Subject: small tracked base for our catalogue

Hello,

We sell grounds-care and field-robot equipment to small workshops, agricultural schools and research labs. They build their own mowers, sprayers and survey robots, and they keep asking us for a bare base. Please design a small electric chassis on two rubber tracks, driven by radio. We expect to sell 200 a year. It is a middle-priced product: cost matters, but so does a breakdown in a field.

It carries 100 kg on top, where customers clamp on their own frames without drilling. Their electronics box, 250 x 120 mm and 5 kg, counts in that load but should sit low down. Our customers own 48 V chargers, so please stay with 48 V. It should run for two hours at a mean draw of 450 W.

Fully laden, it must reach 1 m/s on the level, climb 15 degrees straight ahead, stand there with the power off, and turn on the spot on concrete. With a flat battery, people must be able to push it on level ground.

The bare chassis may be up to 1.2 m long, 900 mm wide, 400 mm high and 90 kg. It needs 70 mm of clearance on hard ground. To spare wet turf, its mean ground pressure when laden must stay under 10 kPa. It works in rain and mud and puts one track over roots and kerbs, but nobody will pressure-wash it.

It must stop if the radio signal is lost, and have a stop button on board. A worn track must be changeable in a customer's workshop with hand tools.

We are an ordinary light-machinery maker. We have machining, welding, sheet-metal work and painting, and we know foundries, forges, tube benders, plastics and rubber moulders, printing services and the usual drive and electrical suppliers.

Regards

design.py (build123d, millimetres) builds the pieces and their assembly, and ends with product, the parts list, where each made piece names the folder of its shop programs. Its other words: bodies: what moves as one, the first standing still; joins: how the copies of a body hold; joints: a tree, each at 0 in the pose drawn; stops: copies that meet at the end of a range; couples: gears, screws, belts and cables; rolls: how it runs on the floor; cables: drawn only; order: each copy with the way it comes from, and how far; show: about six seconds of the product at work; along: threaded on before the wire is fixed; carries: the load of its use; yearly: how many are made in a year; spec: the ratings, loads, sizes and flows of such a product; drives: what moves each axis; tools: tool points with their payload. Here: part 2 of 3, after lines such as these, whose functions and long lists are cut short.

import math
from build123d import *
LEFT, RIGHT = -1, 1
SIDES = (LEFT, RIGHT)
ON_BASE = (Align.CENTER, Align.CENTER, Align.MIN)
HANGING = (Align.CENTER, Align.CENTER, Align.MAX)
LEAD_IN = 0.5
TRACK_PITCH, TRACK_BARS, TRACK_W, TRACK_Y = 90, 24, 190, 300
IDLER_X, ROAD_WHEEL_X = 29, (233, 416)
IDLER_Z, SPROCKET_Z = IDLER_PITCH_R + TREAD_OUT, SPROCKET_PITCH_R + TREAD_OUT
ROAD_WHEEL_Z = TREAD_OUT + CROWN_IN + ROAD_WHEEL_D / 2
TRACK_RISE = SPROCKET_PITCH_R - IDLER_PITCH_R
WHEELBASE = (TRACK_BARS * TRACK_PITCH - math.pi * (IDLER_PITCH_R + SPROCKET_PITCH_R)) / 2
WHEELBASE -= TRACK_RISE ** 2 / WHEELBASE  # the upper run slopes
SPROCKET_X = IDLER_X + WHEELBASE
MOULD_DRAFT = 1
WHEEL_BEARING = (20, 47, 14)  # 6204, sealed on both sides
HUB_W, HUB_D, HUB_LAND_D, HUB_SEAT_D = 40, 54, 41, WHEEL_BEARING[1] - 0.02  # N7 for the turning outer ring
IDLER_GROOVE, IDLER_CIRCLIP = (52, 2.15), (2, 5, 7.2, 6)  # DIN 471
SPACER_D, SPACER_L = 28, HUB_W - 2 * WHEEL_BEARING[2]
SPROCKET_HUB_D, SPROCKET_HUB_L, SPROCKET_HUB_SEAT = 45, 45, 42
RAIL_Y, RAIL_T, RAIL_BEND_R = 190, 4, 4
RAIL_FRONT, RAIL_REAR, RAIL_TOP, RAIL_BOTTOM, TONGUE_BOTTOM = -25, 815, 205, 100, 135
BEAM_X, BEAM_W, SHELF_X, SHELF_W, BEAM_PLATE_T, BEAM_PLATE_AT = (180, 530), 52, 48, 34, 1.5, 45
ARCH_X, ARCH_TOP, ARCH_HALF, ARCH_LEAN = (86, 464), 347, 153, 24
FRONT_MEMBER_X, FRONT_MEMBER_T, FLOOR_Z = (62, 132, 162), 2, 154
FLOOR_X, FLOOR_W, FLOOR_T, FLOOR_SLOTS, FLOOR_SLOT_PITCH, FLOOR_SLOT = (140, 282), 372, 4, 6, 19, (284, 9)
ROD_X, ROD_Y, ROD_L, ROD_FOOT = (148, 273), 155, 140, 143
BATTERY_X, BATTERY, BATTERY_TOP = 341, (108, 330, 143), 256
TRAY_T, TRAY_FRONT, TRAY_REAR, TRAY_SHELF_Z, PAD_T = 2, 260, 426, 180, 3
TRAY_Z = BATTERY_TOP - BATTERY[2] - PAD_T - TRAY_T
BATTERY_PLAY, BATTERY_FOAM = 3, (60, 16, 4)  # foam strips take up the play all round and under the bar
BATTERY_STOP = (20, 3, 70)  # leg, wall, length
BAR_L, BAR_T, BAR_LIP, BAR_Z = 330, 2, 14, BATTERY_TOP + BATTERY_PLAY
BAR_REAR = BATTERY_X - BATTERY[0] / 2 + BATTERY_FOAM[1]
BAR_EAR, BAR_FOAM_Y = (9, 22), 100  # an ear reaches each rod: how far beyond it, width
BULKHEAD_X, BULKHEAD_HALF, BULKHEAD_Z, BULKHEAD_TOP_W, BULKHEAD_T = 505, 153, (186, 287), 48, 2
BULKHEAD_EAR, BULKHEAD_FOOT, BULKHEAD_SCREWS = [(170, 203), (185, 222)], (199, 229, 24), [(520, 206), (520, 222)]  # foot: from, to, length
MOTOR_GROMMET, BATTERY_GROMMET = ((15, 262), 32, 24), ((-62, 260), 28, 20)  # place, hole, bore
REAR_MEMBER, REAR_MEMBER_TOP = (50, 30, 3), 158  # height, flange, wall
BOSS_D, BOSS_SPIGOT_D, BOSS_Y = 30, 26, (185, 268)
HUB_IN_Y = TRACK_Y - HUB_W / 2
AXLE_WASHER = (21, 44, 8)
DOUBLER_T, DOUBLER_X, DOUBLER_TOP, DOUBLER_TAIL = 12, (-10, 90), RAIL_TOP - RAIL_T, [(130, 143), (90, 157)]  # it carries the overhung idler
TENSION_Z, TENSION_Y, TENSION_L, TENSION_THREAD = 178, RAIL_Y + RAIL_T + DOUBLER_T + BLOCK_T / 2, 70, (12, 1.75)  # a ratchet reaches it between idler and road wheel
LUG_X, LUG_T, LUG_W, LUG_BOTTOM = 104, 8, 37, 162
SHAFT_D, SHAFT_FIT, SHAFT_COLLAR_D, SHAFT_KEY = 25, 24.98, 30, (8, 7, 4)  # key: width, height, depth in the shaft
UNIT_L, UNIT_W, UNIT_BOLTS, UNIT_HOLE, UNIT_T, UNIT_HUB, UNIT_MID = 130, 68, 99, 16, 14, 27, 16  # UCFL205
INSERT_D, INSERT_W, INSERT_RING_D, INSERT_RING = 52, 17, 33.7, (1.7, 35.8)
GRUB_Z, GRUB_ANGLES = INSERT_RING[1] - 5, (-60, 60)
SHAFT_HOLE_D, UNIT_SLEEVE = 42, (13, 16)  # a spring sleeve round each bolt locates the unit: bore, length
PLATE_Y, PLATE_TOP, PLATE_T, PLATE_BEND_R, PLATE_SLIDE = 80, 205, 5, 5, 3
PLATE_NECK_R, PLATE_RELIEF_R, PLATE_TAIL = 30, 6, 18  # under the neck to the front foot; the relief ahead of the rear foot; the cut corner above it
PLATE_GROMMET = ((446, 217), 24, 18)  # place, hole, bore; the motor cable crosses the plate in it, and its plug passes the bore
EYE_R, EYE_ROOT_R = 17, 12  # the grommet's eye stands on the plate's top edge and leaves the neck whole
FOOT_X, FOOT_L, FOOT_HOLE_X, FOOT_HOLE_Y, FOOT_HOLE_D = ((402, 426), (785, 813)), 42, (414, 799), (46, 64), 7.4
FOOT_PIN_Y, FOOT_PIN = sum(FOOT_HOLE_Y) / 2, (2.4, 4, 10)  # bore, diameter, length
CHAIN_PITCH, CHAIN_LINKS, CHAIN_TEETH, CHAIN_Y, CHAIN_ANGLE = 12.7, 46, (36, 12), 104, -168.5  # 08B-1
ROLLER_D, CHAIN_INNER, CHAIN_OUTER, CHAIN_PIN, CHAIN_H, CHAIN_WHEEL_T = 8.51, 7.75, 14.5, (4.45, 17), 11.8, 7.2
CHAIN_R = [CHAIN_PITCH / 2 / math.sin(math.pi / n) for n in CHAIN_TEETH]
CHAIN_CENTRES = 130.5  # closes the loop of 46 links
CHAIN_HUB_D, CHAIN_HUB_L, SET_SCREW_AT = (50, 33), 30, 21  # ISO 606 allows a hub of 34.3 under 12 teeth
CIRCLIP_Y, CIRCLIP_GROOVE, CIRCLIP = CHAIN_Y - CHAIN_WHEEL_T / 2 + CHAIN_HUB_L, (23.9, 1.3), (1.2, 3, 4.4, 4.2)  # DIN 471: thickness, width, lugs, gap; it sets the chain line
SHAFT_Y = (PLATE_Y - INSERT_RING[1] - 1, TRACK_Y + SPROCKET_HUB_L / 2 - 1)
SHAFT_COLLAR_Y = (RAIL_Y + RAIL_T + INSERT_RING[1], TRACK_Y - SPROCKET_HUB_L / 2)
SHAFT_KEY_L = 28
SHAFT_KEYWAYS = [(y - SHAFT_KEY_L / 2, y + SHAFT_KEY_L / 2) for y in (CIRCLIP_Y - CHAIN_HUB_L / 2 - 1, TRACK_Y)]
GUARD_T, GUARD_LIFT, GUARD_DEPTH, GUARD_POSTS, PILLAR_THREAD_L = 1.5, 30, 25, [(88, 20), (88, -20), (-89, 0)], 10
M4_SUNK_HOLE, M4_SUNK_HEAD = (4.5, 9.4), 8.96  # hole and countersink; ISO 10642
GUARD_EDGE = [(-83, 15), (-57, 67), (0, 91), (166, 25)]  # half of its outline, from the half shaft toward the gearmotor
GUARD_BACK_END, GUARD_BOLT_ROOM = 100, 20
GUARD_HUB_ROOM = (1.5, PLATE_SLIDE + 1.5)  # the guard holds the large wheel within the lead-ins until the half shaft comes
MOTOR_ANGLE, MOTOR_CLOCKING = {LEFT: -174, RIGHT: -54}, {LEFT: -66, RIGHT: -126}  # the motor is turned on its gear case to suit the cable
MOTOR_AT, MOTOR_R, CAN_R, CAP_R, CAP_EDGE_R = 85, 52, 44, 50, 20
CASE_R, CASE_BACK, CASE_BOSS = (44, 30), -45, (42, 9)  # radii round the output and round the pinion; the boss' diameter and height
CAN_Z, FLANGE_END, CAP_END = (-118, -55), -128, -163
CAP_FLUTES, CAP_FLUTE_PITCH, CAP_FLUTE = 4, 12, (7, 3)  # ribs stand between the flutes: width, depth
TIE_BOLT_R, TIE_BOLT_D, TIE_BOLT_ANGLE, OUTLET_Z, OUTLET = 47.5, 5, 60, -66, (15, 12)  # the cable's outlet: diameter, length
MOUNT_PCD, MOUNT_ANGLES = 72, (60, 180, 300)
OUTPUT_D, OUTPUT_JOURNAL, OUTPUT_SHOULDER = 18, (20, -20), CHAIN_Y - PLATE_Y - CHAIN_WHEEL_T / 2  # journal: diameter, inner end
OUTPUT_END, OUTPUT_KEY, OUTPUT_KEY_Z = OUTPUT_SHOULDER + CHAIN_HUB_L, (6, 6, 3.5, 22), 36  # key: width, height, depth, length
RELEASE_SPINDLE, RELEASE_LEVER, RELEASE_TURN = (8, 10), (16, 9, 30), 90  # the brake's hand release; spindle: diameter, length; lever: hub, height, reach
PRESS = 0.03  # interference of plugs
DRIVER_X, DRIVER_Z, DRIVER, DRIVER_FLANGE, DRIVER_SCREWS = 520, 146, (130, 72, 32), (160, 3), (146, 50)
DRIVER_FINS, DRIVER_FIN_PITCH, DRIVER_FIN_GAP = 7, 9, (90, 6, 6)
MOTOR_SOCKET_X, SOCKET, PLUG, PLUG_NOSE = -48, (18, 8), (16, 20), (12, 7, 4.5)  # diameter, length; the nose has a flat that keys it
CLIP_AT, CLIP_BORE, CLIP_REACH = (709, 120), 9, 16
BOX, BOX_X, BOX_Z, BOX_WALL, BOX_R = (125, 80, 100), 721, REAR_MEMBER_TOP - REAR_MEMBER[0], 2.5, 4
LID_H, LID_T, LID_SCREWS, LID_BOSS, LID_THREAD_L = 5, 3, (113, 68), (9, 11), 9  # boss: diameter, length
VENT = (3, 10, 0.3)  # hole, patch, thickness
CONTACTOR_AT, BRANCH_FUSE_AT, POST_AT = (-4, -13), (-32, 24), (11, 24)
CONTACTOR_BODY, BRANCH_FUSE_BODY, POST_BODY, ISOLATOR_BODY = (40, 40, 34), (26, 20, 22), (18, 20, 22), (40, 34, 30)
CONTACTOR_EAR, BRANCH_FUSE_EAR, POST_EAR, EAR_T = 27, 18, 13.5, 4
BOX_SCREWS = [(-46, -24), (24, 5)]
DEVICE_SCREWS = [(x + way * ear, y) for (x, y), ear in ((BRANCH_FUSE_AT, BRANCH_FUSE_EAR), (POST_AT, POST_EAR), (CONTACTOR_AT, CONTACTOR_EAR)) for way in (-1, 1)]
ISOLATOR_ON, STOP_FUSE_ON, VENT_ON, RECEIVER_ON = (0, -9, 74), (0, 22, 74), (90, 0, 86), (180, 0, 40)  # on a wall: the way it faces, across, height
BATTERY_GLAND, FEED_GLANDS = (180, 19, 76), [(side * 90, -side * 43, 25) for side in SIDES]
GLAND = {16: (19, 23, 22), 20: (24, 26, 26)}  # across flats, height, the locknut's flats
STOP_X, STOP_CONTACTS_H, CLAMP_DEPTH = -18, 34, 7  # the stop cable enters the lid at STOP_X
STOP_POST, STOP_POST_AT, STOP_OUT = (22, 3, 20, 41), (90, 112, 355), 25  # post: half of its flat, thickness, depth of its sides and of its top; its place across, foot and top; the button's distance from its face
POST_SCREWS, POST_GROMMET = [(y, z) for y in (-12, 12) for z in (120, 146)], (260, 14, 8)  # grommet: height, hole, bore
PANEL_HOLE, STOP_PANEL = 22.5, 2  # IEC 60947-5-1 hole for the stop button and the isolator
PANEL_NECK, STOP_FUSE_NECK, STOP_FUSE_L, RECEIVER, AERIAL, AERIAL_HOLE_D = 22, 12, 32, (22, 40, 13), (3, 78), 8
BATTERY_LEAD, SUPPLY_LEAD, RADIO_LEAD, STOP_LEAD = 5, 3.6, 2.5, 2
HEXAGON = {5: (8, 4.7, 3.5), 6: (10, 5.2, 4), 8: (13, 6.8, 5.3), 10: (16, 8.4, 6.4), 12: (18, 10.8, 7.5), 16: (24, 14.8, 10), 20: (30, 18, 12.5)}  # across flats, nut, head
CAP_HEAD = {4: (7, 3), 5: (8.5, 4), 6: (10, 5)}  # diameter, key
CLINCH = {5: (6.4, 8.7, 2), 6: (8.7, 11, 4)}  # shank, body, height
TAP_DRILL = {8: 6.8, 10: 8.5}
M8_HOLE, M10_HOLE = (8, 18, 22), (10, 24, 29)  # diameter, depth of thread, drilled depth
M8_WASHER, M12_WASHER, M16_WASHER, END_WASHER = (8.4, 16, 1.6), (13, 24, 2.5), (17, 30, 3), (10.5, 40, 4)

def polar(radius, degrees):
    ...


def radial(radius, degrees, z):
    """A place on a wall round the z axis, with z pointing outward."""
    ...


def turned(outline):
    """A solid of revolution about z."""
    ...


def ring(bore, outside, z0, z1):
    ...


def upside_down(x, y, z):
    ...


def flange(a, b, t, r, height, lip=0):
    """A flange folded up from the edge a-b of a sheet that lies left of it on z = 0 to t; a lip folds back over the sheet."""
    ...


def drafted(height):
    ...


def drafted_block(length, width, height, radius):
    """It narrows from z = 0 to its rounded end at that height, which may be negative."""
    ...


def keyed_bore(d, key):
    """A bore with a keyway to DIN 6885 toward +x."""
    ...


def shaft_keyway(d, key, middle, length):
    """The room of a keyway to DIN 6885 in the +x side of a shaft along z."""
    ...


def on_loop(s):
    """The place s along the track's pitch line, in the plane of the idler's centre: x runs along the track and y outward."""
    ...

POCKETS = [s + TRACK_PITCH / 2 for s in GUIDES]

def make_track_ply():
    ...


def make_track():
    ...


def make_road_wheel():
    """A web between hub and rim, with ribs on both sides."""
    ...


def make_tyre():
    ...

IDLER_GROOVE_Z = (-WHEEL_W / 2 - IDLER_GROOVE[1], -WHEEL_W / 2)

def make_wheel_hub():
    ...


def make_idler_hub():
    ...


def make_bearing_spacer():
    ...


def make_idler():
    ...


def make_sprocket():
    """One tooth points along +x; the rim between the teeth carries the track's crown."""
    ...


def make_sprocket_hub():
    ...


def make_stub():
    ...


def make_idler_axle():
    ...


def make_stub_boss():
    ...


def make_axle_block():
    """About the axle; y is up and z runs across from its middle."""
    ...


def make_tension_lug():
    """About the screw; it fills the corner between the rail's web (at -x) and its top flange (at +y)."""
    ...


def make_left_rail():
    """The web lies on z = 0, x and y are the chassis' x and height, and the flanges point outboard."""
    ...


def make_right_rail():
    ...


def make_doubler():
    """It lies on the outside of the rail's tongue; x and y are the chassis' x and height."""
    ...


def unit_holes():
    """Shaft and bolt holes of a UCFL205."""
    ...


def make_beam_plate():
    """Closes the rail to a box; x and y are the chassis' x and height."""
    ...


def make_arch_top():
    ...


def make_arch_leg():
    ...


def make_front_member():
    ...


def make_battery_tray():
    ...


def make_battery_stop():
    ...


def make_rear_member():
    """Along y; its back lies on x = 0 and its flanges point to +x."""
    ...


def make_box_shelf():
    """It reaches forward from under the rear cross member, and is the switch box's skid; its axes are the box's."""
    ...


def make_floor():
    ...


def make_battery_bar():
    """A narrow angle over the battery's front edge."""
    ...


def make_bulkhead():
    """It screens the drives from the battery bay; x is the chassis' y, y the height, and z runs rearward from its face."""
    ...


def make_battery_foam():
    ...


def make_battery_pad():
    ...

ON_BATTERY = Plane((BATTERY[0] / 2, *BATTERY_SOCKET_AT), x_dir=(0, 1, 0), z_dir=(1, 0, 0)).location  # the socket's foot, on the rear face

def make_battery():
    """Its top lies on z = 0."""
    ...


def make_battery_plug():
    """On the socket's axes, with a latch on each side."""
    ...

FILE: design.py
# ---------------------------------------------------------------- half shaft, drive plate and chain

HALF_SHAFT_OUTLINE = [(0, SHAFT_Y[0]), (SHAFT_FIT, SHAFT_Y[0], 1.5), (SHAFT_FIT, SHAFT_COLLAR_Y[0]), (SHAFT_COLLAR_D, SHAFT_COLLAR_Y[0], LEAD_IN), (SHAFT_COLLAR_D, SHAFT_COLLAR_Y[1], LEAD_IN),
                      (SHAFT_FIT, SHAFT_COLLAR_Y[1]), (SHAFT_FIT, SHAFT_Y[1], 1), (0, SHAFT_Y[1])]


def blind_hole(hole):
    """A tapped hole that runs from z = 0 down, with the drilled depth under it."""
    d, depth, drilled = hole
    core = TAP_DRILL[d]
    return turned([(0, 0), (d, 0), (d, -depth), (core, -depth), (core, -drilled), (0, -drilled)])


def make_half_shaft():
    with BuildPart() as shaft:
        add(turned(HALF_SHAFT_OUTLINE))
        add([shaft_keyway(SHAFT_D, SHAFT_KEY, (start + end) / 2, end - start) for start, end in SHAFT_KEYWAYS], mode=Mode.SUBTRACT)
        add(Pos(0, 0, SHAFT_Y[1]) * blind_hole(M10_HOLE), mode=Mode.SUBTRACT)
        add(ring(CIRCLIP_GROOVE[0], SHAFT_COLLAR_D, CIRCLIP_Y, CIRCLIP_Y + CIRCLIP_GROOVE[1]), mode=Mode.SUBTRACT)
    return shaft.part


def make_circlip(sizes, groove):
    (t, width, lug, gap), inner = sizes, groove[0] / 2
    with BuildPart() as clip:
        with BuildSketch():
            with Locations((0, 0.2 * width)):
                Circle(inner + 0.8 * width)
            Rectangle(3 * gap, inner + lug, align=(Align.CENTER, Align.MAX))
            Circle(inner + lug, mode=Mode.INTERSECT)
            Circle(inner, mode=Mode.SUBTRACT)
            Rectangle(gap, 2 * inner, align=(Align.CENTER, Align.MAX), mode=Mode.SUBTRACT)
            with Locations([(way * gap, -inner - 0.4 * lug) for way in (-1, 1)]):
                Circle(1, mode=Mode.SUBTRACT)
        extrude(amount=t)
    return clip.part


PLATE_FOOT_Z = [top + PLATE_T + PLATE_BEND_R for top in (TRAY_SHELF_Z, REAR_MEMBER_TOP)]
PLATE_BELLY = {LEFT: [(445, PLATE_FOOT_Z[0]), (506, 170), (524, 99), (560, 99), (622, 125)], RIGHT: [(480, PLATE_FOOT_Z[0]), (517, 168), (526, 154), (600, 146)]}
PLATE_CREST = {LEFT: [], RIGHT: [(640, PLATE_TOP), (600, 220), (556, 250), (528, 250), (517, PLATE_TOP)]}
MOUNT_HOLES = [polar(MOUNT_PCD / 2, turn) for turn in MOUNT_ANGLES]


def foot_holes(places):
    """On the upper faces of a drive plate's feet."""
    return [Vector(x, z - PLATE_BEND_R, PLATE_Y + PLATE_T - y) for x, z in zip(FOOT_HOLE_X, PLATE_FOOT_Z) for y in places]


def guard_holes(side):
    return [Vector(SPROCKET_X, SPROCKET_Z) + Vector(post).rotate(Axis.Z, -side * CHAIN_ANGLE) for post in GUARD_POSTS]


def drive_plate(side):
    """x and y are the chassis' x and height; the feet point inboard, to +z."""
    way = -side  # the right drive is the left one turned over
    (x0, x1), (x2, x3), (front_z, rear_z) = *FOOT_X, PLATE_FOOT_Z
    output = Vector(SPROCKET_X, SPROCKET_Z) + polar(CHAIN_CENTRES, way * CHAIN_ANGLE)
    relief = Vector(x2 - PLATE_RELIEF_R, rear_z)
    eye, eye_hole, _ = PLATE_GROMMET
    with BuildPart() as plate:
        with BuildSketch() as outline:
            Polygon((x0, front_z), *PLATE_BELLY[side], (684, 139), (relief.X, 145), relief, (x3, rear_z), (x3, PLATE_TOP - PLATE_TAIL), (x3 - PLATE_TAIL, PLATE_TOP), *PLATE_CREST[side], (x0, PLATE_TOP), align=None)
            fillet([v for v in outline.vertices() if min(abs(v.Y - front_z), abs(v.Y - rear_z)) > 0.1], 8)
            fillet(outline.vertices().sort_by_distance(PLATE_BELLY[side][0])[0], PLATE_NECK_R)
            with Locations(eye):
                Circle(EYE_R)
                fillet(outline.vertices().filter_by_position(Axis.Y, PLATE_TOP - 0.1, PLATE_TOP + 0.1).sort_by_distance(eye)[:2], EYE_ROOT_R)
                Circle(eye_hole / 2, mode=Mode.SUBTRACT)
            with Locations(relief):
                Circle(PLATE_RELIEF_R, mode=Mode.SUBTRACT)
            add(Pos(SPROCKET_X, SPROCKET_Z) * unit_holes(), mode=Mode.SUBTRACT)
            with Locations(output):  # the gearmotor slides in these slots to tension the chain
                SlotCenterToCenter(2 * PLATE_SLIDE, CASE_BOSS[0] + 0.5, rotation=way * CHAIN_ANGLE, mode=Mode.SUBTRACT)
                with Locations([hole.rotate(Axis.Z, way * MOTOR_ANGLE[side]) for hole in MOUNT_HOLES]):
                    SlotCenterToCenter(2 * PLATE_SLIDE, 9, rotation=way * CHAIN_ANGLE, mode=Mode.SUBTRACT)
        extrude(amount=PLATE_T)
        with Locations([hole + Vector(0, 0, PLATE_T) for hole in guard_holes(side)]):  # sunk, so that the gearmotor slides over them
            CounterSinkHole(M4_SUNK_HOLE[0] / 2, M4_SUNK_HOLE[1] / 2, counter_sink_angle=90)
        for (start, end), z in zip(FOOT_X, PLATE_FOOT_Z):
            add(flange((start, z), (end, z), PLATE_T, PLATE_BEND_R, FOOT_L + PLATE_T))
        for places, d in ((FOOT_HOLE_Y, FOOT_HOLE_D), ([FOOT_PIN_Y], FOOT_PIN[1])):
            with Locations([Location(hole, (-90, 0, 0)) for hole in foot_holes(places)]):
                Hole(d / 2, PLATE_T)
    return plate.part


def make_right_drive_plate():
    return drive_plate(RIGHT)


def make_left_drive_plate():
    with BuildPart() as plate:
        mirror(drive_plate(LEFT), about=Plane.XY)
    return plate.part


GUARD_CORNERS = [Vector(x, -y) for x, y in GUARD_EDGE] + [Vector(x, y) for x, y in reversed(GUARD_EDGE)]
GUARD_EAR = [(GUARD_POSTS[2][0] - 7, y) for y in (7, -7)]


def make_chain_guard():
    with BuildPart() as guard:
        with BuildSketch():
            Polygon(*GUARD_CORNERS, *GUARD_EAR, align=None)
            for x, hub, room in zip((0, CHAIN_CENTRES), CHAIN_HUB_D, GUARD_HUB_ROOM):
                with Locations((x, 0)):
                    Circle(hub / 2 + room, mode=Mode.SUBTRACT)
            with Locations(GUARD_POSTS):
                Circle(2.4, mode=Mode.SUBTRACT)
        extrude(amount=GUARD_T)
        for a, b in zip(GUARD_CORNERS, GUARD_CORNERS[1:]):
            gap = (b - a).normalized() * GUARD_T
            add(flange(a + gap, b - gap, GUARD_T, GUARD_T, GUARD_DEPTH))
    return guard.part


def make_guard_back():
    """It lies on the drive plate and shuts the guard's inner side, round the bearing's and the gearmotor's bolts."""
    with BuildPart() as back:
        with BuildSketch() as outline:
            Polygon(*GUARD_CORNERS, *GUARD_EAR, align=None)
            Rectangle(2 * GUARD_BACK_END, 2 * GUARD_BACK_END, mode=Mode.INTERSECT)
            with Locations([Vector(CHAIN_CENTRES, 0) + hole.rotate(Axis.Z, MOTOR_ANGLE[LEFT] - CHAIN_ANGLE) for hole in MOUNT_HOLES]):
                SlotCenterToCenter(2 * PLATE_SLIDE, GUARD_BOLT_ROOM, mode=Mode.SUBTRACT)
            fillet(outline.vertices().group_by(Axis.X)[-1], 2)
            SlotCenterToCenter(UNIT_BOLTS, M12_WASHER[1] + 6, rotation=-CHAIN_ANGLE, mode=Mode.SUBTRACT)
            with Locations(GUARD_POSTS):
                Circle(2.4, mode=Mode.SUBTRACT)
        extrude(amount=GUARD_T)
    return back.part


def make_guard_pillar():
    with BuildPart() as pillar:
        with BuildSketch():
            RegularPolygon(3.5, 6, major_radius=False)
        extrude(amount=GUARD_LIFT)
        with Locations((0, 0, GUARD_LIFT), upside_down(0, 0, 0)):
            Hole(2, PILLAR_THREAD_L)
    return pillar.part


CHAIN_LEAN = math.degrees(math.asin((CHAIN_R[0] - CHAIN_R[1]) / CHAIN_CENTRES))
CHAIN_RUN = CHAIN_CENTRES * math.cos(math.radians(CHAIN_LEAN)) / CHAIN_PITCH  # in pitches


def chain_pins():
    """They step clockwise from where the chain leaves the large wheel, at the origin."""
    small, top, wrap = Vector(CHAIN_CENTRES, 0), 90 - CHAIN_LEAN, CHAIN_TEETH[1] * (0.5 - CHAIN_LEAN / 180)
    pins = []
    for s in range(CHAIN_LINKS):
        if s < CHAIN_RUN:
            pins.append(polar(CHAIN_R[0], top) + polar(s * CHAIN_PITCH, -CHAIN_LEAN))
        elif s < CHAIN_RUN + wrap:
            pins.append(small + polar(CHAIN_R[1], top - (s - CHAIN_RUN) * 360 / CHAIN_TEETH[1]))
        elif s < 2 * CHAIN_RUN + wrap:
            pins.append(small + polar(CHAIN_R[1], -top) - polar((s - CHAIN_RUN - wrap) * CHAIN_PITCH, CHAIN_LEAN))
        else:
            pins.append(polar(CHAIN_R[0], top + (CHAIN_LINKS - s) * 360 / CHAIN_TEETH[0]))
    return pins


def make_chain():
    pins = chain_pins()
    links = [Location((p + q) / 2, math.degrees(math.atan2(q.Y - p.Y, q.X - p.X))) for p, q in zip(pins, pins[1:] + pins[:1])]
    plate, solids = (CHAIN_OUTER - CHAIN_INNER) / 4, []
    for k, link in enumerate(links):
        low = CHAIN_INNER / 2 + k % 2 * plate  # inner and outer links take turns
        solids += [link * Pos(0, 0, z) * extrude(SlotCenterToCenter(CHAIN_PITCH, CHAIN_H), plate - 0.1) for z in (low, 0.1 - plate - low)]
    roller = turned([(0, -CHAIN_PIN[1] / 2), *((d, way * z) for way in (-1, 1) for d, z in ((CHAIN_PIN[0], CHAIN_PIN[1] / 2), (CHAIN_PIN[0], CHAIN_INNER / 2), (ROLLER_D, CHAIN_INNER / 2))[::-way]), (0, CHAIN_PIN[1] / 2)])
    with BuildPart() as chain:
        add(solids + [Pos(pin) * roller for pin in pins], clean=False)
    return chain.part


def make_chain_wheel(size, bore, key):
    """Bought finished, with a keyway and a tapped hole on +x; a tooth gap points the same way."""
    teeth, pitch_r, hub_d, seat = CHAIN_TEETH[size], CHAIN_R[size], CHAIN_HUB_D[size], 0.51 * ROLLER_D
    tip_r, face = pitch_r + 0.25 * CHAIN_PITCH, CHAIN_WHEEL_T / 2
    with BuildPart() as wheel:
        add(turned([(bore, -face, LEAD_IN), (2 * tip_r - 10, -face), (2 * tip_r, 1.3 - face), (2 * tip_r, face - 1.3), (2 * tip_r - 10, face), (hub_d, face), (hub_d, CHAIN_HUB_L - face, 1), (bore, CHAIN_HUB_L - face, 0.8)]))
        with BuildSketch():
            with PolarLocations(pitch_r, teeth):
                Circle(seat)
                Polygon((-1.6, -0.92 * seat), (5, -1.5 * seat), (5, 1.5 * seat), (-1.6, 0.92 * seat), align=None)
            if size == 0:
                with PolarLocations(44, 6):
                    Circle(14)
        extrude(amount=face, both=True, mode=Mode.SUBTRACT)
        extrude(keyed_bore(bore, key), amount=CHAIN_HUB_L, both=True, mode=Mode.SUBTRACT)
        with Locations(Location((hub_d / 2, 0, SET_SCREW_AT), (0, 90, 0))):
            Hole(3, hub_d / 2)
    return wheel.part


def hull_of_two(r0, r1, apart):
    """The outline round a circle at the origin and one on +x."""
    side, far = math.degrees(math.acos((r0 - r1) / apart)), Vector(apart, 0)
    a, b, c, d = polar(r0, -side), far + polar(r1, -side), far + polar(r1, side), polar(r0, side)
    return Face(Wire([Edge.make_line(a, b), Edge.make_three_point_arc(b, far + polar(r1, 0), c), Edge.make_line(c, d), Edge.make_three_point_arc(d, polar(r0, 180), a)]))


def make_unit_housing():
    with BuildPart() as housing:
        with BuildSketch():
            with PolarLocations(0, 2):
                add(hull_of_two(UNIT_W / 2, (UNIT_L - UNIT_BOLTS) / 2, UNIT_BOLTS / 2))
        extrude(amount=UNIT_T)
        add(turned([(0, UNIT_T), (UNIT_W - 4, UNIT_T), (0.92 * UNIT_W, UNIT_HUB), (0, UNIT_HUB)]))
        with Locations((0, 0, UNIT_MID)):
            Sphere(INSERT_D / 2, mode=Mode.SUBTRACT)
        Cylinder(0.43 * UNIT_W, 0.7 * UNIT_T, mode=Mode.SUBTRACT)
        add(radial(0.44 * UNIT_W, -50, 21.5) * turned([(0, 0), (7, 0), (7, 8), (4.4, 8), (4.4, 12), (0, 12)]))  # grease nipple
        with GridLocations(UNIT_BOLTS, 0, 2, 1):
            Hole(UNIT_HOLE / 2)
    return housing.part


def make_insert_outer_ring():
    with BuildPart() as insert:
        with Locations((0, 0, UNIT_MID)):
            Sphere(INSERT_D / 2 - 0.02)
            Cylinder(INSERT_D, INSERT_W, mode=Mode.INTERSECT)
        Hole(INSERT_RING_D / 2 + 0.05)
    return insert.part


def make_insert_inner_ring():
    with BuildPart() as insert:
        add(ring(SHAFT_D, INSERT_RING_D, *INSERT_RING))
        with Locations([radial(INSERT_RING_D / 2, turn, GRUB_Z) for turn in GRUB_ANGLES]):
            Hole(3, 6)
    return insert.part


# ---------------------------------------------------------------- gearmotor

def make_gear_case():
    """With the motor's front shield."""
    (boss_d, boss_h), (journal_d, journal_end), (spindle_d, spindle_l) = CASE_BOSS, OUTPUT_JOURNAL, RELEASE_SPINDLE
    with BuildPart() as case:
        extrude(hull_of_two(*CASE_R, MOTOR_AT), amount=CASE_BACK, dir=(0, 0, 1))
        fillet(case.edges().group_by(Axis.Z)[-1], 2)
        add(turned([(0, 0), (boss_d, 0), (boss_d, boss_h, LEAD_IN), (0, boss_h)]))
        with Locations((MOTOR_AT, 0)):
            add(turned([(0, CAN_Z[1]), (2 * MOTOR_R, CAN_Z[1], 1), (2 * MOTOR_R, CASE_BACK, 2), (0, CASE_BACK)]))
        with Locations((0, 0, boss_h)):
            Hole(journal_d / 2 + 0.05, boss_h - journal_end)
        with Locations(upside_down(0, 0, CASE_BACK)):
            Hole(spindle_d / 2 + 0.05, spindle_l)
        add([Pos(hole) * blind_hole(M8_HOLE) for hole in MOUNT_HOLES], mode=Mode.SUBTRACT)
    return case.part


def make_output_shaft():
    journal_d, start = OUTPUT_JOURNAL
    with BuildPart() as shaft:
        add(turned([(0, start), (journal_d, start), (journal_d, OUTPUT_SHOULDER, 0.3), (OUTPUT_D - 0.02, OUTPUT_SHOULDER), (OUTPUT_D - 0.02, OUTPUT_END, 1), (0, OUTPUT_END)]))
        add(shaft_keyway(OUTPUT_D, OUTPUT_KEY, OUTPUT_KEY_Z, OUTPUT_KEY[3]), mode=Mode.SUBTRACT)
    return shaft.part


def make_motor_can():
    with BuildPart() as can:
        with Locations((0, 0, CAN_Z[0])):
            Cylinder(CAN_R, CAN_Z[1] - CAN_Z[0], align=ON_BASE)
        add(radial(CAN_R, 0, OUTLET_Z) * turned([(0, -2), (OUTLET[0], -2), (OUTLET[0], OUTLET[1], 2), (0, OUTLET[1])]))
    return can.part


def make_motor_cap():
    """It houses the brake and the Hall sensors; two tie bolts draw it onto the can."""
    with BuildPart() as cap:
        with Locations((0, 0, FLANGE_END)):
            Cylinder(CAP_R, FLANGE_END - CAP_END, align=HANGING)
        fillet(cap.edges().group_by(Axis.Z)[0], CAP_EDGE_R)
        with BuildSketch(Plane.XZ):
            with Locations((0, CAP_END)):
                with GridLocations(CAP_FLUTE_PITCH, 0, CAP_FLUTES, 1):
                    RectangleRounded(CAP_FLUTE[0], 2 * CAP_FLUTE[1], 2)
        extrude(amount=CAP_R, both=True, mode=Mode.SUBTRACT)
        add(turned([(0, FLANGE_END), (2 * MOTOR_R, FLANGE_END, 1), (2 * MOTOR_R, CAN_Z[0], 1), (0, CAN_Z[0])]))
        with Locations((0, 0, CAN_Z[0])):
            with PolarLocations(TIE_BOLT_R, 2, TIE_BOLT_ANGLE):
                Cylinder(TIE_BOLT_D / 2, CAN_Z[1] - CAN_Z[0], align=ON_BASE)
    return cap.part


def make_release_lever():
    """On the back of the gear case; a quarter turn lets the drive run free, and latches."""
    hub, height, reach = RELEASE_LEVER
    with BuildPart() as lever:
        with BuildSketch(Plane.XY.offset(CASE_BACK)):
            add(hull_of_two(hub / 2, hub / 4, reach - hub / 4), rotation=180)
        extrude(amount=-height)
        fillet(lever.edges().group_by(Axis.Z)[0], 1.5)
        with Locations((0, 0, CASE_BACK)):
            Cylinder(RELEASE_SPINDLE[0] / 2, RELEASE_SPINDLE[1], align=ON_BASE)
    return lever.part


# ---------------------------------------------------------------- motor controllers and switch box

MOTOR_SOCKET, FEED_SOCKET = Pos(MOTOR_SOCKET_X, 0, DRIVER[2]), Location((DRIVER[0] / 2, 0, DRIVER[2] / 2), (0, 90, 0))  # their feet on a controller


def plug_nose(grip=0):
    d, _, flat = PLUG_NOSE
    with BuildSketch(Plane.XY.offset(SOCKET[1]), mode=Mode.PRIVATE) as nose:
        Circle((d + grip) / 2)
        with Locations((flat, 0)):
            Rectangle(d, d, align=(Align.MIN, Align.CENTER), mode=Mode.SUBTRACT)
    return nose.sketch


def make_motor_controller():
    """Potted in a finned case."""
    length, width, depth = DRIVER
    with BuildPart() as controller:
        Box(*DRIVER, align=ON_BASE)
        fillet(controller.edges().filter_by(Axis.X).group_by(Axis.Z)[-1], 3)
        with BuildSketch():
            RectangleRounded(DRIVER_FLANGE[0], width, 4)
            with GridLocations(*DRIVER_SCREWS, 2, 2):
                Circle(2.4, mode=Mode.SUBTRACT)
        extrude(amount=DRIVER_FLANGE[1])
        with Locations((length / 2, 0, depth)):
            with GridLocations(0, DRIVER_FIN_PITCH, 1, DRIVER_FINS):
                Box(*DRIVER_FIN_GAP, align=(Align.MAX, Align.CENTER, Align.MAX), mode=Mode.SUBTRACT)
        for socket in (MOTOR_SOCKET, FEED_SOCKET):
            with Locations(socket):
                Cylinder(SOCKET[0] / 2, SOCKET[1], align=ON_BASE)
            extrude(socket * plug_nose(), amount=-PLUG_NOSE[1], mode=Mode.SUBTRACT)
    return controller.part


def make_plug():
    """Moulded on its cable; on the socket's axes."""
    with BuildPart() as plug:
        add(turned([(0, SOCKET[1]), (PLUG[0], SOCKET[1]), (PLUG[0], SOCKET[1] + PLUG[1], 2), (0, SOCKET[1] + PLUG[1])]))
        extrude(plug_nose(PRESS), amount=0.5 - PLUG_NOSE[1])
    return plug.part


def make_vent_patch():
    with BuildPart() as patch:
        Cylinder(VENT[1] / 2, VENT[2], align=ON_BASE)
    return patch.part


def make_cable_clip(bore):
    """A P-clip: its screw goes in along z, and the cables run along x."""
    with BuildPart() as clip:
        with BuildSketch(Plane.YZ):
            with Locations((CLIP_REACH, bore / 2 + 1.5)):
                Circle(bore / 2 + 1.5)
            with Locations((-6, 0)):
                Rectangle(CLIP_REACH + 6, 2, align=Align.MIN)
            with Locations((CLIP_REACH, bore / 2 + 1.5)):
                Circle(bore / 2, mode=Mode.SUBTRACT)
        extrude(amount=6, both=True)
        Hole(2.2)
    return clip.part


def on_box_wall(facing, across, height):
    """A place on the outside of a wall: x runs along it, y up and z outward."""
    return Rot(0, 0, facing) * Location((BOX[facing // 90 % 2] / 2 - drafted(BOX[2] - height), across, height), (0, 90 + MOULD_DRAFT, 90))


BOX_WALL_HOLES = [(ISOLATOR_ON, PANEL_HOLE), (STOP_FUSE_ON, STOP_FUSE_NECK + 0.5), (VENT_ON, VENT[0]), (BATTERY_GLAND, 20.5), *((on, 16.5) for on in FEED_GLANDS)]
ON_RECEIVER = on_box_wall(*RECEIVER_ON) * Location((0, 0, -BOX_WALL), (0, 180, 0))
AERIAL_X = round((ON_RECEIVER * Pos(0, BOX[2] + LID_H - LID_T - RECEIVER_ON[2], RECEIVER[2] / 2)).position.X, 1)


def make_switch_box():
    """Its maker supplies it drilled."""
    with BuildPart() as box:
        add(Pos(0, 0, BOX[2]) * drafted_block(*BOX[:2], -BOX[2], BOX_R))
        add(Pos(0, 0, BOX[2]) * drafted_block(BOX[0] - 2 * BOX_WALL, BOX[1] - 2 * BOX_WALL, BOX_WALL - BOX[2], BOX_R - BOX_WALL), mode=Mode.SUBTRACT)
        with Locations((0, 0, BOX[2])):
            with GridLocations(*LID_SCREWS, 2, 2):
                Cylinder(LID_BOSS[0] / 2, LID_BOSS[1], align=HANGING)
                Hole(2, LID_THREAD_L)
        with Locations(BOX_SCREWS + DEVICE_SCREWS):
            Hole(2.9, 2 * BOX_WALL)
        for on, d in BOX_WALL_HOLES:
            with Locations(on_box_wall(*on)):
                Hole(d / 2, 2 * BOX_WALL)
    return box.part


def make_switch_box_lid():
    """Its top lies on z = 0; the gasket is foamed into its rim."""
    with BuildPart() as lid:
        with BuildSketch():
            RectangleRounded(*BOX[:2], BOX_R)
        extrude(amount=-LID_H)
        fillet(lid.edges().group_by(Axis.Z)[-1], 1.5)
        with BuildSketch(Plane.XY.offset(-LID_T)):
            Rectangle(BOX[0] - 2 * BOX_WALL, BOX[1] - 2 * BOX_WALL)
            with GridLocations(*LID_SCREWS, 2, 2):
                Rectangle(LID_BOSS[0], LID_BOSS[0], mode=Mode.SUBTRACT)
        extrude(amount=-LID_H, mode=Mode.SUBTRACT)
        with GridLocations(*LID_SCREWS, 2, 2):
            Hole(2.25)
        for x, d in ((STOP_X, 16.5), (AERIAL_X, AERIAL_HOLE_D)):
            with Locations((x, 0)):
                Hole(d / 2)
    return lid.part


def clamp(at, out, lead):
    """A finger-safe cage clamp: its mouth, the way the lead leaves it, and the lead's diameter."""
    return Plane(at, z_dir=out).location, lead


UP, DOWN, FORWARD, REARWARD, TO_LEFT = (0, 0, 1), (0, 0, -1), (-1, 0, 0), (1, 0, 0), (0, -1, 0)
CONTACTOR_CLAMPS = {"in": clamp((10, -9, CONTACTOR_BODY[2]), UP, BATTERY_LEAD), "out": clamp((-CONTACTOR_BODY[0] / 2, 7, 14), FORWARD, BATTERY_LEAD),
                    "coil plus": clamp((-14, 0, CONTACTOR_BODY[2]), UP, STOP_LEAD), "coil minus": clamp((-14, 12, CONTACTOR_BODY[2]), UP, STOP_LEAD)}
BRANCH_FUSE_CLAMPS = {"in": clamp((-8, -BRANCH_FUSE_BODY[1] / 2, 14), TO_LEFT, BATTERY_LEAD), **{side: clamp((8, 5 * side, BRANCH_FUSE_BODY[2]), UP, SUPPLY_LEAD) for side in SIDES}}
POST_CLAMPS = {"in": clamp((-3, 0, POST_BODY[2]), UP, BATTERY_LEAD), "coil": clamp((-6, -7, POST_BODY[2]), UP, STOP_LEAD),
               **{side: clamp((POST_BODY[0] / 2, -6, 16 + 3 * side), REARWARD, SUPPLY_LEAD) for side in SIDES}}
ISOLATOR_CLAMPS = {name: clamp((x, y, -BOX_WALL - ISOLATOR_BODY[2]), DOWN, lead) for name, x, y, lead in (
    ("in", -10, 8, BATTERY_LEAD), ("out", -10, -8, BATTERY_LEAD), ("tap", -4, -8, STOP_LEAD), ("auxiliary in", 12, 0, STOP_LEAD), ("auxiliary out", 12, 10, STOP_LEAD))}


def clamp_mouths(clamps):
    return [place * Cylinder(lead / 2 + 0.4, 2 * CLAMP_DEPTH, mode=Mode.PRIVATE) for place, lead in clamps.values()]

def make_device(size, ear, clamps):
    """A bought unit on a screw-down foot."""
    with BuildPart() as device:
        Box(*size, align=ON_BASE)
        fillet(device.edges().filter_by(Axis.Z), 1.5)
        Box(2 * ear + 11, 12, EAR_T, align=ON_BASE)
        with GridLocations(2 * ear, 0, 2, 1):
            Hole(2.7)
        add(clamp_mouths(clamps), mode=Mode.SUBTRACT)
    return device.part


def make_branch_fuse_holder():
    return make_device(BRANCH_FUSE_BODY, BRANCH_FUSE_EAR, BRANCH_FUSE_CLAMPS)


def make_minus_post():
    return make_device(POST_BODY, POST_EAR, POST_CLAMPS)


def make_contactor():
    return make_device(CONTACTOR_BODY, CONTACTOR_EAR, CONTACTOR_CLAMPS)


def make_gland(d, lead):
    """With its seals, drawn tight on the lead; the panel's outer face is z = 0."""
    across, height, _ = GLAND[d]
    with BuildPart() as gland:
        add(turned([(0, -7), (d, -7, 0.7), (d, 0), (across - 1, 0), (across - 1, height, 3), (0, height)]))
        with Locations((0, 0, 1), (0, 0, 7)):
            add(hexagon(across, 5))
        Hole(lead / 2)
    return gland.part


def make_gland_nut(d):
    with BuildPart() as nut:
        add(hexagon(GLAND[d][2], 4.5))
        Hole(d / 2)
    return nut.part


def make_isolator():
    """The panel's face is z = 0; its threaded neck comes through from below."""
    with BuildPart() as isolator:
        with Locations((0, 0, -BOX_WALL)):
            Box(*ISOLATOR_BODY, align=HANGING)
            Cylinder(PANEL_NECK / 2, BOX_WALL + 8.5, align=ON_BASE)
        add(clamp_mouths(ISOLATOR_CLAMPS), mode=Mode.SUBTRACT)
        Hole(4, 12)
    return isolator.part


def make_isolator_key():
    with BuildPart() as key:
        add(turned([(0, -12), (8 + PRESS, -12, LEAD_IN), (8 + PRESS, 9), (16, 9), (16, 13), (0, 13)]))
        with Locations((0, 0, 17)):
            Box(32, 6, 9)
        fillet(key.edges().filter_by(Axis.Y).group_by(Axis.Z)[-1], 4)
    return key.part


def make_panel_nut(d):
    with BuildPart() as nut:
        add(ring(d, d + 7, -STOP_PANEL - 6, -STOP_PANEL))
        with PolarLocations(d / 2 + 3.5, 12):
            Hole(1.4)
    return nut.part


def make_stop_fuse_holder():
    with BuildPart() as holder:
        add(turned([(0, -STOP_FUSE_L), (10.5, -STOP_FUSE_L, 0.5), (10.5, -12), (STOP_FUSE_NECK, -12), (STOP_FUSE_NECK, 0), (15, 0), (15, 3), (12, 3), (12, 9, 1), (0, 9)]))
        with Locations((0, 0, 9)):  # the cap's slot
            Box(1.2, 12, 3, mode=Mode.SUBTRACT)
    return holder.part


def make_stop_body():
    return turned([(0, -13), (PANEL_NECK, -13), (PANEL_NECK, 0), (29.5, 0), (29.5, 11, 1), (18.3, 11), (18.3, 5), (0, 5)])


def make_stop_head():
    with BuildPart() as head:
        add(turned([(0, 10.2), (18, 10.2), (18, 20), (30, 20, 1), (30, 39), (0, 39)]))
        fillet(head.edges().filter_by(GeomType.CIRCLE).group_by(Axis.Z)[-1], 9.5)
    return head.part


def make_stop_contacts():
    """Potted on their cable."""
    with BuildPart() as contacts:
        with Locations((0, 0, -13)):
            Box(29.5, 29.5, STOP_CONTACTS_H, align=HANGING)
        fillet(contacts.edges().filter_by(Axis.Z), 3)
    return contacts.part


def make_receiver():
    with BuildPart() as receiver:
        Box(*RECEIVER, align=ON_BASE)
        fillet(receiver.edges().filter_by(Axis.Z), 2)
        with Locations(Location((0, RECEIVER[1] / 2, RECEIVER[2] / 2), (-90, 0, 0))):  # its aerial
            Cylinder(AERIAL[0] / 2, AERIAL[1], align=ON_BASE)
    return receiver.part


# ---------------------------------------------------------------- standard parts

def hexagon(across, height):
    with BuildPart(mode=Mode.PRIVATE) as body:
        with BuildSketch():
            RegularPolygon(across / 2, 6, major_radius=False)
        extrude(amount=height)
        corner = 1.16 * across
        add(turned([(0, 0), (0.98 * across, 0), (corner, 0.07 * across), (corner, height - 0.07 * across), (0.98 * across, height), (0, height)]), mode=Mode.INTERSECT)
    return body.part


def shank(d, length):
    return turned([(0, 0), (d, 0), (d, -length, min(0.6, 0.12 * d)), (0, -length)])


def key_socket(across, depth):
    with BuildPart(mode=Mode.PRIVATE) as socket:
        with BuildSketch():
            RegularPolygon(across / 2, 6, major_radius=False)
        extrude(amount=-depth)
    return socket.part


def make_cap_screw(d, length):
    head, key = CAP_HEAD[d]
    with BuildPart() as screw:
        add([shank(d, length), turned([(0, 0), (head, 0), (head, d, 0.09 * d), (0, d)])])
        add(Pos(0, 0, d) * key_socket(key, 0.55 * d), mode=Mode.SUBTRACT)
    return screw.part


def make_button_screw(d, length):
    head, height = 1.9 * d, 0.55 * d
    with BuildPart() as screw:
        with BuildSketch(Plane.XZ):
            with BuildLine():
                Polyline((0.2 * head, height), (0, height), (0, 0), (head / 2, 0), (head / 2, 0.15 * height))
                RadiusArc((head / 2, 0.15 * height), (0.2 * head, height), -d)
            make_face()
        revolve(axis=Axis.Z)
        add(shank(d, length))
        add(Pos(0, 0, height) * key_socket(0.625 * d, 0.6 * height), mode=Mode.SUBTRACT)
    return screw.part


def make_sunk_screw(d, length, head):
    with BuildPart() as screw:
        add([shank(d, length), turned([(0, 0), (head, 0), (d, (d - head) / 2), (0, (d - head) / 2)])])
        add(key_socket(0.625 * d, 0.375 * d), mode=Mode.SUBTRACT)
    return screw.part


def make_set_screw(d, length):
    with BuildPart() as screw:
        add(shank(d, length))
        add(key_socket(d / 2, 0.52 * d), mode=Mode.SUBTRACT)
    return screw.part


def make_hex_bolt(d, length):
    with BuildPart() as bolt:
        add([shank(d, length), hexagon(HEXAGON[d][0], HEXAGON[d][2])])
    return bolt.part


def make_nut(d, thin=False, nylon=0):
    across, height, _ = HEXAGON[d]
    with BuildPart() as nut:
        add(hexagon(across, d / 2 if thin else height))
        if nylon:
            add(turned([(0, height), (0.94 * across, height), (0.94 * across, height + nylon, 0.07 * across), (0, height + nylon)]))
        Hole(d / 2)
    return nut.part


def make_dome_nut():
    with BuildPart() as nut:
        add(hexagon(10, 4.8))
        Cylinder(4.75, 7.25, align=ON_BASE)
        with Locations((0, 0, 7.25)):
            Sphere(4.74)
        Cylinder(3, 7.2, align=ON_BASE, mode=Mode.SUBTRACT)
    return nut.part


def make_washer(bore, outside, thick):
    return ring(bore, outside, 0, thick)


def make_clinch_nut(d):
    neck, body, height = CLINCH[d]
    return turned([(d, -0.9), (neck, -0.9), (neck, 0), (body, 0), (body, height), (d, height)])


def make_spring_pin(bore, d, length):
    with BuildPart() as pin:
        add(turned([(bore, 0), (d, 0, 0.4), (d, length, 0.4), (bore, length)]))
        Box(d, 0.1 * d, length, align=(Align.MIN, Align.CENTER, Align.MIN), mode=Mode.SUBTRACT)
    return pin.part


def make_key(key, length):
    """DIN 6885 A, along z; it stands on x = 0."""
    with BuildPart() as piece:
        with BuildSketch(Plane.YZ):
            SlotOverall(length, key[0], rotation=90)
        extrude(amount=key[1])
    return piece.part


def make_inner_ring(bearing):
    bore, outside, width = bearing
    return ring(bore, bore + 0.32 * (outside - bore), 0, width)


def make_outer_ring(bearing):
    """With its balls and both seals."""
    bore, outside, width = bearing
    inside, seal = bore + 0.32 * (outside - bore) + 0.1, outside - 0.25 * (outside - bore)
    return turned([(inside, 0.3), (seal, 0.3), (seal, 0), (outside, 0, 0.3), (outside, width, 0.3), (seal, width), (seal, width - 0.3), (inside, width - 0.3)])


def make_grommet(hole, panel, bore):
    """The panel's outer face is z = 0."""
    return turned([(bore, 1.5), (hole + 3, 1.5, 0.5), (hole + 3, 0), (hole, 0), (hole, -panel), (hole + 1.6, -panel), (hole + 1.6, -panel - 1.5, 0.7), (bore, -panel - 1.5)])


# ---------------------------------------------------------------- places

def outboard(side, x, z, y=0, turn=0):
    """On an axle of that side, y from the middle, with z pointing outboard."""
    return Plane((x, side * y, z), x_dir=(1, 0, 0), z_dir=(0, side, 0)).location * Rot(0, 0, turn)


def upright(y, x=0, z=0):
    """For flat pieces drawn in the chassis' x and height."""
    return outboard(LEFT, x, z, -y)


def along(z):
    return Pos(0, 0, z)


def facing_in(z):
    return upside_down(0, 0, z)


def in_step(angle, step, wanted):
    """The turn nearest to the wanted one at which a wheel's teeth still mesh."""
    return angle + step * round((wanted - angle) / step)


def key_place(d, key, z):
    return Pos(d / 2 - key[2], 0, z)


def arch_leg_place(side, x):
    lean = math.radians(ARCH_LEAN)
    return Plane((x, side * ARCH_HALF, ARCH_TOP), x_dir=(side, 0, 0), z_dir=(0, side * math.sin(lean), -math.cos(lean))).location


def corners_of(size):
    return [Pos(i * size[0] / 2, j * size[1] / 2) for i in (-1, 1) for j in (-1, 1)]


FIRST_POCKET = on_loop(POCKETS[9]).position - Vector(WHEELBASE, TRACK_RISE)
SPROCKET_TURN = math.degrees(math.atan2(FIRST_POCKET.Y, FIRST_POCKET.X))
SHAFT_TURN = {s: in_step(CHAIN_ANGLE + 90 - CHAIN_LEAN, 360 / CHAIN_TEETH[0], -90 * s) for s in SIDES}  # keyways up
OUTPUT_TURN = {s: in_step(CHAIN_ANGLE + 90 - CHAIN_LEAN + CHAIN_RUN % 1 * 360 / CHAIN_TEETH[1], 360 / CHAIN_TEETH[1], -90 * s) - MOTOR_ANGLE[s] for s in SIDES}

tracks_at = [upright(s * TRACK_Y, IDLER_X, IDLER_Z) for s in SIDES]
idler_at = {s: outboard(s, IDLER_X, IDLER_Z) for s in SIDES}
stubs_at = [outboard(s, x, ROAD_WHEEL_Z) for s in SIDES for x in ROAD_WHEEL_X]
axles_at = [*stubs_at, *idler_at.values()]
tension_at = {s: Plane((LUG_X, s * TENSION_Y, TENSION_Z), x_dir=(0, 0, 1), z_dir=(1, 0, 0)).location for s in SIDES}
sprocket_at = {s: outboard(s, SPROCKET_X, SPROCKET_Z) for s in SIDES}
toothed_at = {s: outboard(s, SPROCKET_X, SPROCKET_Z, TRACK_Y, -s * SPROCKET_TURN) for s in SIDES}
shaft_at = {s: sprocket_at[s] * Rot(0, 0, SHAFT_TURN[s]) for s in SIDES}
chain_at = {s: sprocket_at[s] * Rot(0, 0, CHAIN_ANGLE) for s in SIDES}
guard_at = {s: chain_at[s] * along(PLATE_Y + PLATE_T) for s in SIDES}
case_at = {s: chain_at[s] * Pos(CHAIN_CENTRES, 0, PLATE_Y) * Rot(0, 0, MOTOR_ANGLE[s] - CHAIN_ANGLE) for s in SIDES}
motor_at = {s: case_at[s] * Pos(MOTOR_AT, 0) * Rot(0, 0, MOTOR_CLOCKING[s]) for s in SIDES}
output_at = {s: case_at[s] * Rot(0, 0, OUTPUT_TURN[s]) for s in SIDES}
units_at, inserts_at = ([axis[s] * place for s in SIDES for place in (along(RAIL_Y + RAIL_T), facing_in(PLATE_Y))] for axis in (sprocket_at, shaft_at))
unit_bolts_at = [sprocket_at[s] * Pos(way * UNIT_BOLTS / 2, 0, y) for s in SIDES for y in (RAIL_Y, PLATE_Y - UNIT_T) for way in (-1, 1)]  # on the inboard face of what they clamp
unit_grips = [UNIT_T + t for s in SIDES for t in (RAIL_T, PLATE_T) for way in (-1, 1)]
wheel_bearings_at = [place * along(y) for place in axles_at for y in (HUB_IN_Y, TRACK_Y + SPACER_L / 2)]
feet_at = [Pos(x, s * y, z) for s in SIDES for x, z in zip(FOOT_HOLE_X, (TRAY_SHELF_Z, REAR_MEMBER_TOP)) for y in FOOT_HOLE_Y]
rods_at = [Pos(x, s * ROD_Y) for x in ROD_X for s in SIDES]
driver_at = {s: Plane((DRIVER_X, s * RAIL_Y, DRIVER_Z), x_dir=(1, 0, 0), z_dir=(0, -s, 0)).location for s in SIDES}
bulkhead_at = Plane.YZ.offset(BULKHEAD_X).location
motor_grommet_at, battery_grommet_at = (bulkhead_at * upside_down(*at, 0) for at, _, _ in (MOTOR_GROMMET, BATTERY_GROMMET))
plate_grommet_at = {s: outboard(s, *PLATE_GROMMET[0]) * facing_in(PLATE_Y) for s in SIDES}
clip_at = {s: Plane((CLIP_AT[0], s * RAIL_Y, CLIP_AT[1]), x_dir=(s, 0, 0), z_dir=(0, -s, 0)).location for s in SIDES}
box_at = Pos(BOX_X, 0, BOX_Z)
lid_top = box_at * along(BOX[2] + LID_H)
stop_gland_at, receiver_at = lid_top * Pos(STOP_X, 0), box_at * ON_RECEIVER
stop_at = Pos(RAIL_REAR + STOP_OUT, *STOP_POST_AT[::2])
stop_post_at = Plane((RAIL_REAR, STOP_POST_AT[0], 0), x_dir=(0, 1, 0), z_dir=(1, 0, 0)).location
post_screws_at = [stop_post_at * Pos(*hole) for hole in POST_SCREWS]  # on the back of the rear cross member
stop_fuse_at, isolator_at, vent_at = (box_at * on_box_wall(*on) for on in (STOP_FUSE_ON, ISOLATOR_ON, VENT_ON))
battery_gland_at, *feed_glands_at = (box_at * on_box_wall(*on) for on in (BATTERY_GLAND, *FEED_GLANDS))
contactor_at, branch_fuse_at, post_at = (box_at * Pos(*at, BOX_WALL) for at in (CONTACTOR_AT, BRANCH_FUSE_AT, POST_AT))
battery_at = Pos(BATTERY_X, 0, BATTERY_TOP)
foams_at = [  # on the tray's walls, on the stops and under the bar
    *(Plane((BATTERY_X + way * (BATTERY[0] / 2 + BATTERY_PLAY), s * (BATTERY[1] - BATTERY_FOAM[0] - 12) / 2, top - 14), x_dir=(0, 1, 0), z_dir=(-way, 0, 0)).location
      for way, top in ((-1, FLOOR_Z), (1, TRAY_SHELF_Z)) for s in SIDES),
    *(Plane((BATTERY_X, s * (BATTERY[1] / 2 + BATTERY_PLAY), TRAY_Z + TRAY_T + BATTERY_STOP[0] - BATTERY_FOAM[1] / 2), x_dir=(1, 0, 0), z_dir=(0, -s, 0)).location for s in SIDES),
    *(upside_down(BAR_REAR - BATTERY_FOAM[1] / 2, s * BAR_FOAM_Y, BAR_Z) * Rot(0, 0, 90) for s in SIDES)]


def copies(piece, places):
    return [place * piece for place in places]


def both(places, offset=Location()):
    return [places[s] * offset for s in SIDES]


if __name__ == "__main__":
    assembly = Compound(children=[
        upright(-RAIL_Y) * make_left_rail(),  # Left rail-1
        upright(RAIL_Y) * make_right_rail(),  # Right rail-1
        *copies(make_beam_plate(), [upright(s * (RAIL_Y + BEAM_PLATE_AT)) for s in SIDES]),  # Beam plate
        *copies(make_doubler(), [upright(s * (RAIL_Y + RAIL_T + DOUBLER_T / 2)) for s in SIDES]),  # Doubler
        *copies(make_stub_boss(), stubs_at),  # Stub boss
        *copies(make_tension_lug(), [Plane((LUG_X + LUG_T / 2, s * TENSION_Y, TENSION_Z), x_dir=(0, s, 0), z_dir=(s, 0, 0)).location for s in SIDES]),  # Tension lug
        Location() * make_front_member(),  # Front cross member-1
        Location() * make_battery_tray(),  # Battery tray-1
        *copies(make_battery_stop(), [Plane((BATTERY_X, s * (BATTERY[1] / 2 + BATTERY_PLAY), TRAY_Z + TRAY_T), x_dir=(0, s, 0), z_dir=(s, 0, 0)).location for s in SIDES]),  # Battery stop
        Pos(RAIL_REAR, 0, REAR_MEMBER_TOP - REAR_MEMBER[0] / 2) * Rot(0, 0, 180) * make_rear_member(),  # Rear cross member-1
        box_at * make_box_shelf(),  # Box shelf-1
        *copies(make_arch_top(), [Plane((x, -ARCH_HALF, ARCH_TOP), x_dir=(1, 0, 0), z_dir=(0, 1, 0)).location for x in ARCH_X]),  # Arch top
        *copies(make_arch_leg(), [arch_leg_place(s, x) for x in ARCH_X for s in SIDES]),  # Arch leg
        *copies(make_clinch_nut(6), [foot * facing_in(-t) for foot, t in zip(feet_at, 2 * (TRAY_T, TRAY_T, REAR_MEMBER[2], REAR_MEMBER[2]))]),  # Frame nut
        along(FLOOR_Z) * make_floor(),  # Slatted floor-1
        *copies(shank(6, ROD_L), [rod * along(ROD_FOOT + ROD_L) for rod in rods_at]),  # Tie rod
        *copies(make_nut(6), [rod * facing_in(FLOOR_Z - t) for rod, t in zip(rods_at, (FRONT_MEMBER_T, FRONT_MEMBER_T, TRAY_T, TRAY_T))]),  # Lower rod nut
        *copies(make_nut(6), [rod * along(FLOOR_Z + FLOOR_T) for rod in rods_at]),  # Floor nut
        *copies(make_nut(6), [rod * place for rod in rods_at[2:] for place in (facing_in(BAR_Z), along(BAR_Z + BAR_T))]),  # Bar nut
        *copies(make_dome_nut(), [rod * along(ROD_FOOT + ROD_L - 7.2) for rod in rods_at]),  # Rod cap
        Pos(BATTERY_X, 0, TRAY_Z + TRAY_T) * make_battery_pad(),  # Battery pad-1
        battery_at * make_battery(),  # Battery-1
        battery_at * ON_BATTERY * make_battery_plug(),  # Battery plug-1
        *copies(make_battery_foam(), foams_at),  # Battery foam
        along(BAR_Z) * make_battery_bar(),  # Battery bar-1
        bulkhead_at * make_bulkhead(),  # Bulkhead-1
        motor_grommet_at * make_grommet(MOTOR_GROMMET[1], BULKHEAD_T, MOTOR_GROMMET[2]),  # Motor cable grommet-1
        battery_grommet_at * make_grommet(BATTERY_GROMMET[1], BULKHEAD_T, BATTERY_GROMMET[2]),  # Battery cable grommet-1
        *copies(make_cap_screw(4, 8), [Pos(x, s * y, RAIL_TOP + BULKHEAD_T) for s in SIDES for x, y in BULKHEAD_SCREWS]),  # Bulkhead screw with thread lock

        *copies(make_track(), tracks_at),  # Track
        *copies(make_track_ply(), tracks_at),  # Track ply
        *copies(make_stub(), stubs_at),  # Stub
        *copies(make_washer(*M16_WASHER), [stub * along(y) for stub in stubs_at for y in (BOSS_Y[0] - M16_WASHER[2], HUB_IN_Y + HUB_W)]),  # Stub washer
        *copies(make_nut(16, thin=True), [stub * place for stub in stubs_at for place in (facing_in(BOSS_Y[0] - M16_WASHER[2]), along(HUB_IN_Y + HUB_W + M16_WASHER[2]))]),  # Stub nut with thread lock
        *copies(make_wheel_hub(), [stub * along(TRACK_Y) for stub in stubs_at]),  # Wheel hub
        *copies(make_road_wheel(), [stub * along(TRACK_Y) for stub in stubs_at]),  # Road wheel
        *copies(make_tyre(), [stub * along(TRACK_Y) for stub in stubs_at]),  # Tyre
        *copies(make_inner_ring(WHEEL_BEARING), wheel_bearings_at),  # Wheel bearing inner ring
        *copies(make_outer_ring(WHEEL_BEARING), wheel_bearings_at),  # Wheel bearing outer ring
        *copies(make_bearing_spacer(), [place * along(TRACK_Y - SPACER_L / 2) for place in axles_at] + both(idler_at, along(HUB_IN_Y + HUB_W))),  # Bearing spacer
        *copies(make_idler_axle(), both(idler_at)),  # Idler axle
        *copies(make_axle_block(), [upright(s * TENSION_Y, IDLER_X, IDLER_Z) for s in SIDES]),  # Axle block
        *copies(make_washer(*AXLE_WASHER), both(idler_at, facing_in(RAIL_Y))),  # Axle washer
        *copies(make_nut(20), both(idler_at, facing_in(RAIL_Y - AXLE_WASHER[2]))),  # Axle nut
        *copies(make_hex_bolt(TENSION_THREAD[0], TENSION_L), both(tension_at, along(LUG_T))),  # Tension screw
        *copies(make_nut(TENSION_THREAD[0], thin=True), [tension_at[s] * facing_in(z) for s in SIDES for z in (-0.1, -6.1)]),  # Jam nut
        *copies(make_idler_hub(), both(idler_at, along(TRACK_Y))),  # Idler hub
        *copies(make_idler(), both(idler_at, along(TRACK_Y))),  # Idler
        *copies(make_circlip(IDLER_CIRCLIP, IDLER_GROOVE), both(idler_at, along(TRACK_Y + IDLER_GROOVE_Z[0]))),  # Idler circlip
        *copies(make_washer(*M16_WASHER), both(idler_at, along(HUB_IN_Y + HUB_W + SPACER_L))),  # Idler washer
        *copies(make_nut(16, nylon=4.8), both(idler_at, along(HUB_IN_Y + HUB_W + SPACER_L + M16_WASHER[2]))),  # Idler nut

        *copies(make_half_shaft(), both(shaft_at)),  # Half shaft
        *copies(make_key(SHAFT_KEY, SHAFT_KEY_L), [shaft_at[s] * key_place(SHAFT_D, SHAFT_KEY, start + SHAFT_KEY_L / 2) for s in SIDES for start, _ in SHAFT_KEYWAYS]),  # Shaft key
        *copies(make_circlip(CIRCLIP, CIRCLIP_GROOVE), both(shaft_at, along(CIRCLIP_Y))),  # Shaft circlip
        *copies(make_sprocket_hub(), both(shaft_at, along(TRACK_Y))),  # Sprocket hub
        *copies(make_sprocket(), both(toothed_at)),  # Sprocket
        *copies(make_washer(*END_WASHER), both(shaft_at, along(TRACK_Y + SPROCKET_HUB_L / 2))),  # End washer
        *copies(make_hex_bolt(10, 25), both(shaft_at, along(TRACK_Y + SPROCKET_HUB_L / 2 + END_WASHER[2]))),  # End bolt with thread lock
        *copies(make_unit_housing(), units_at),  # Flange bearing housing
        *copies(make_insert_outer_ring(), units_at),  # Flange bearing outer ring
        *copies(make_insert_inner_ring(), inserts_at),  # Flange bearing inner ring
        *copies(make_set_screw(6, 6), [place * radial(SHAFT_FIT / 2 + 6, turn, GRUB_Z) for place in inserts_at for turn in GRUB_ANGLES]),  # Grub screw
        *copies(make_spring_pin(UNIT_SLEEVE[0], UNIT_HOLE, UNIT_SLEEVE[1]), [place * along((grip - UNIT_SLEEVE[1]) / 2) for place, grip in zip(unit_bolts_at, unit_grips)]),  # Locating sleeve
        *copies(make_hex_bolt(12, 40), [place * along(grip + M12_WASHER[2]) for place, grip in zip(unit_bolts_at, unit_grips)]),  # Bearing bolt
        *copies(make_washer(*M12_WASHER), [place * along(z) for place, grip in zip(unit_bolts_at, unit_grips) for z in (-M12_WASHER[2], grip)]),  # Bearing washer
        *copies(make_nut(12, nylon=3.6), [place * facing_in(-M12_WASHER[2]) for place in unit_bolts_at]),  # Bearing nut

        upright(-PLATE_Y - PLATE_T) * make_left_drive_plate(),  # Left drive plate-1
        upright(PLATE_Y + PLATE_T) * make_right_drive_plate(),  # Right drive plate-1
        *copies(make_grommet(PLATE_GROMMET[1], PLATE_T, PLATE_GROMMET[2]), both(plate_grommet_at)),  # Plate grommet
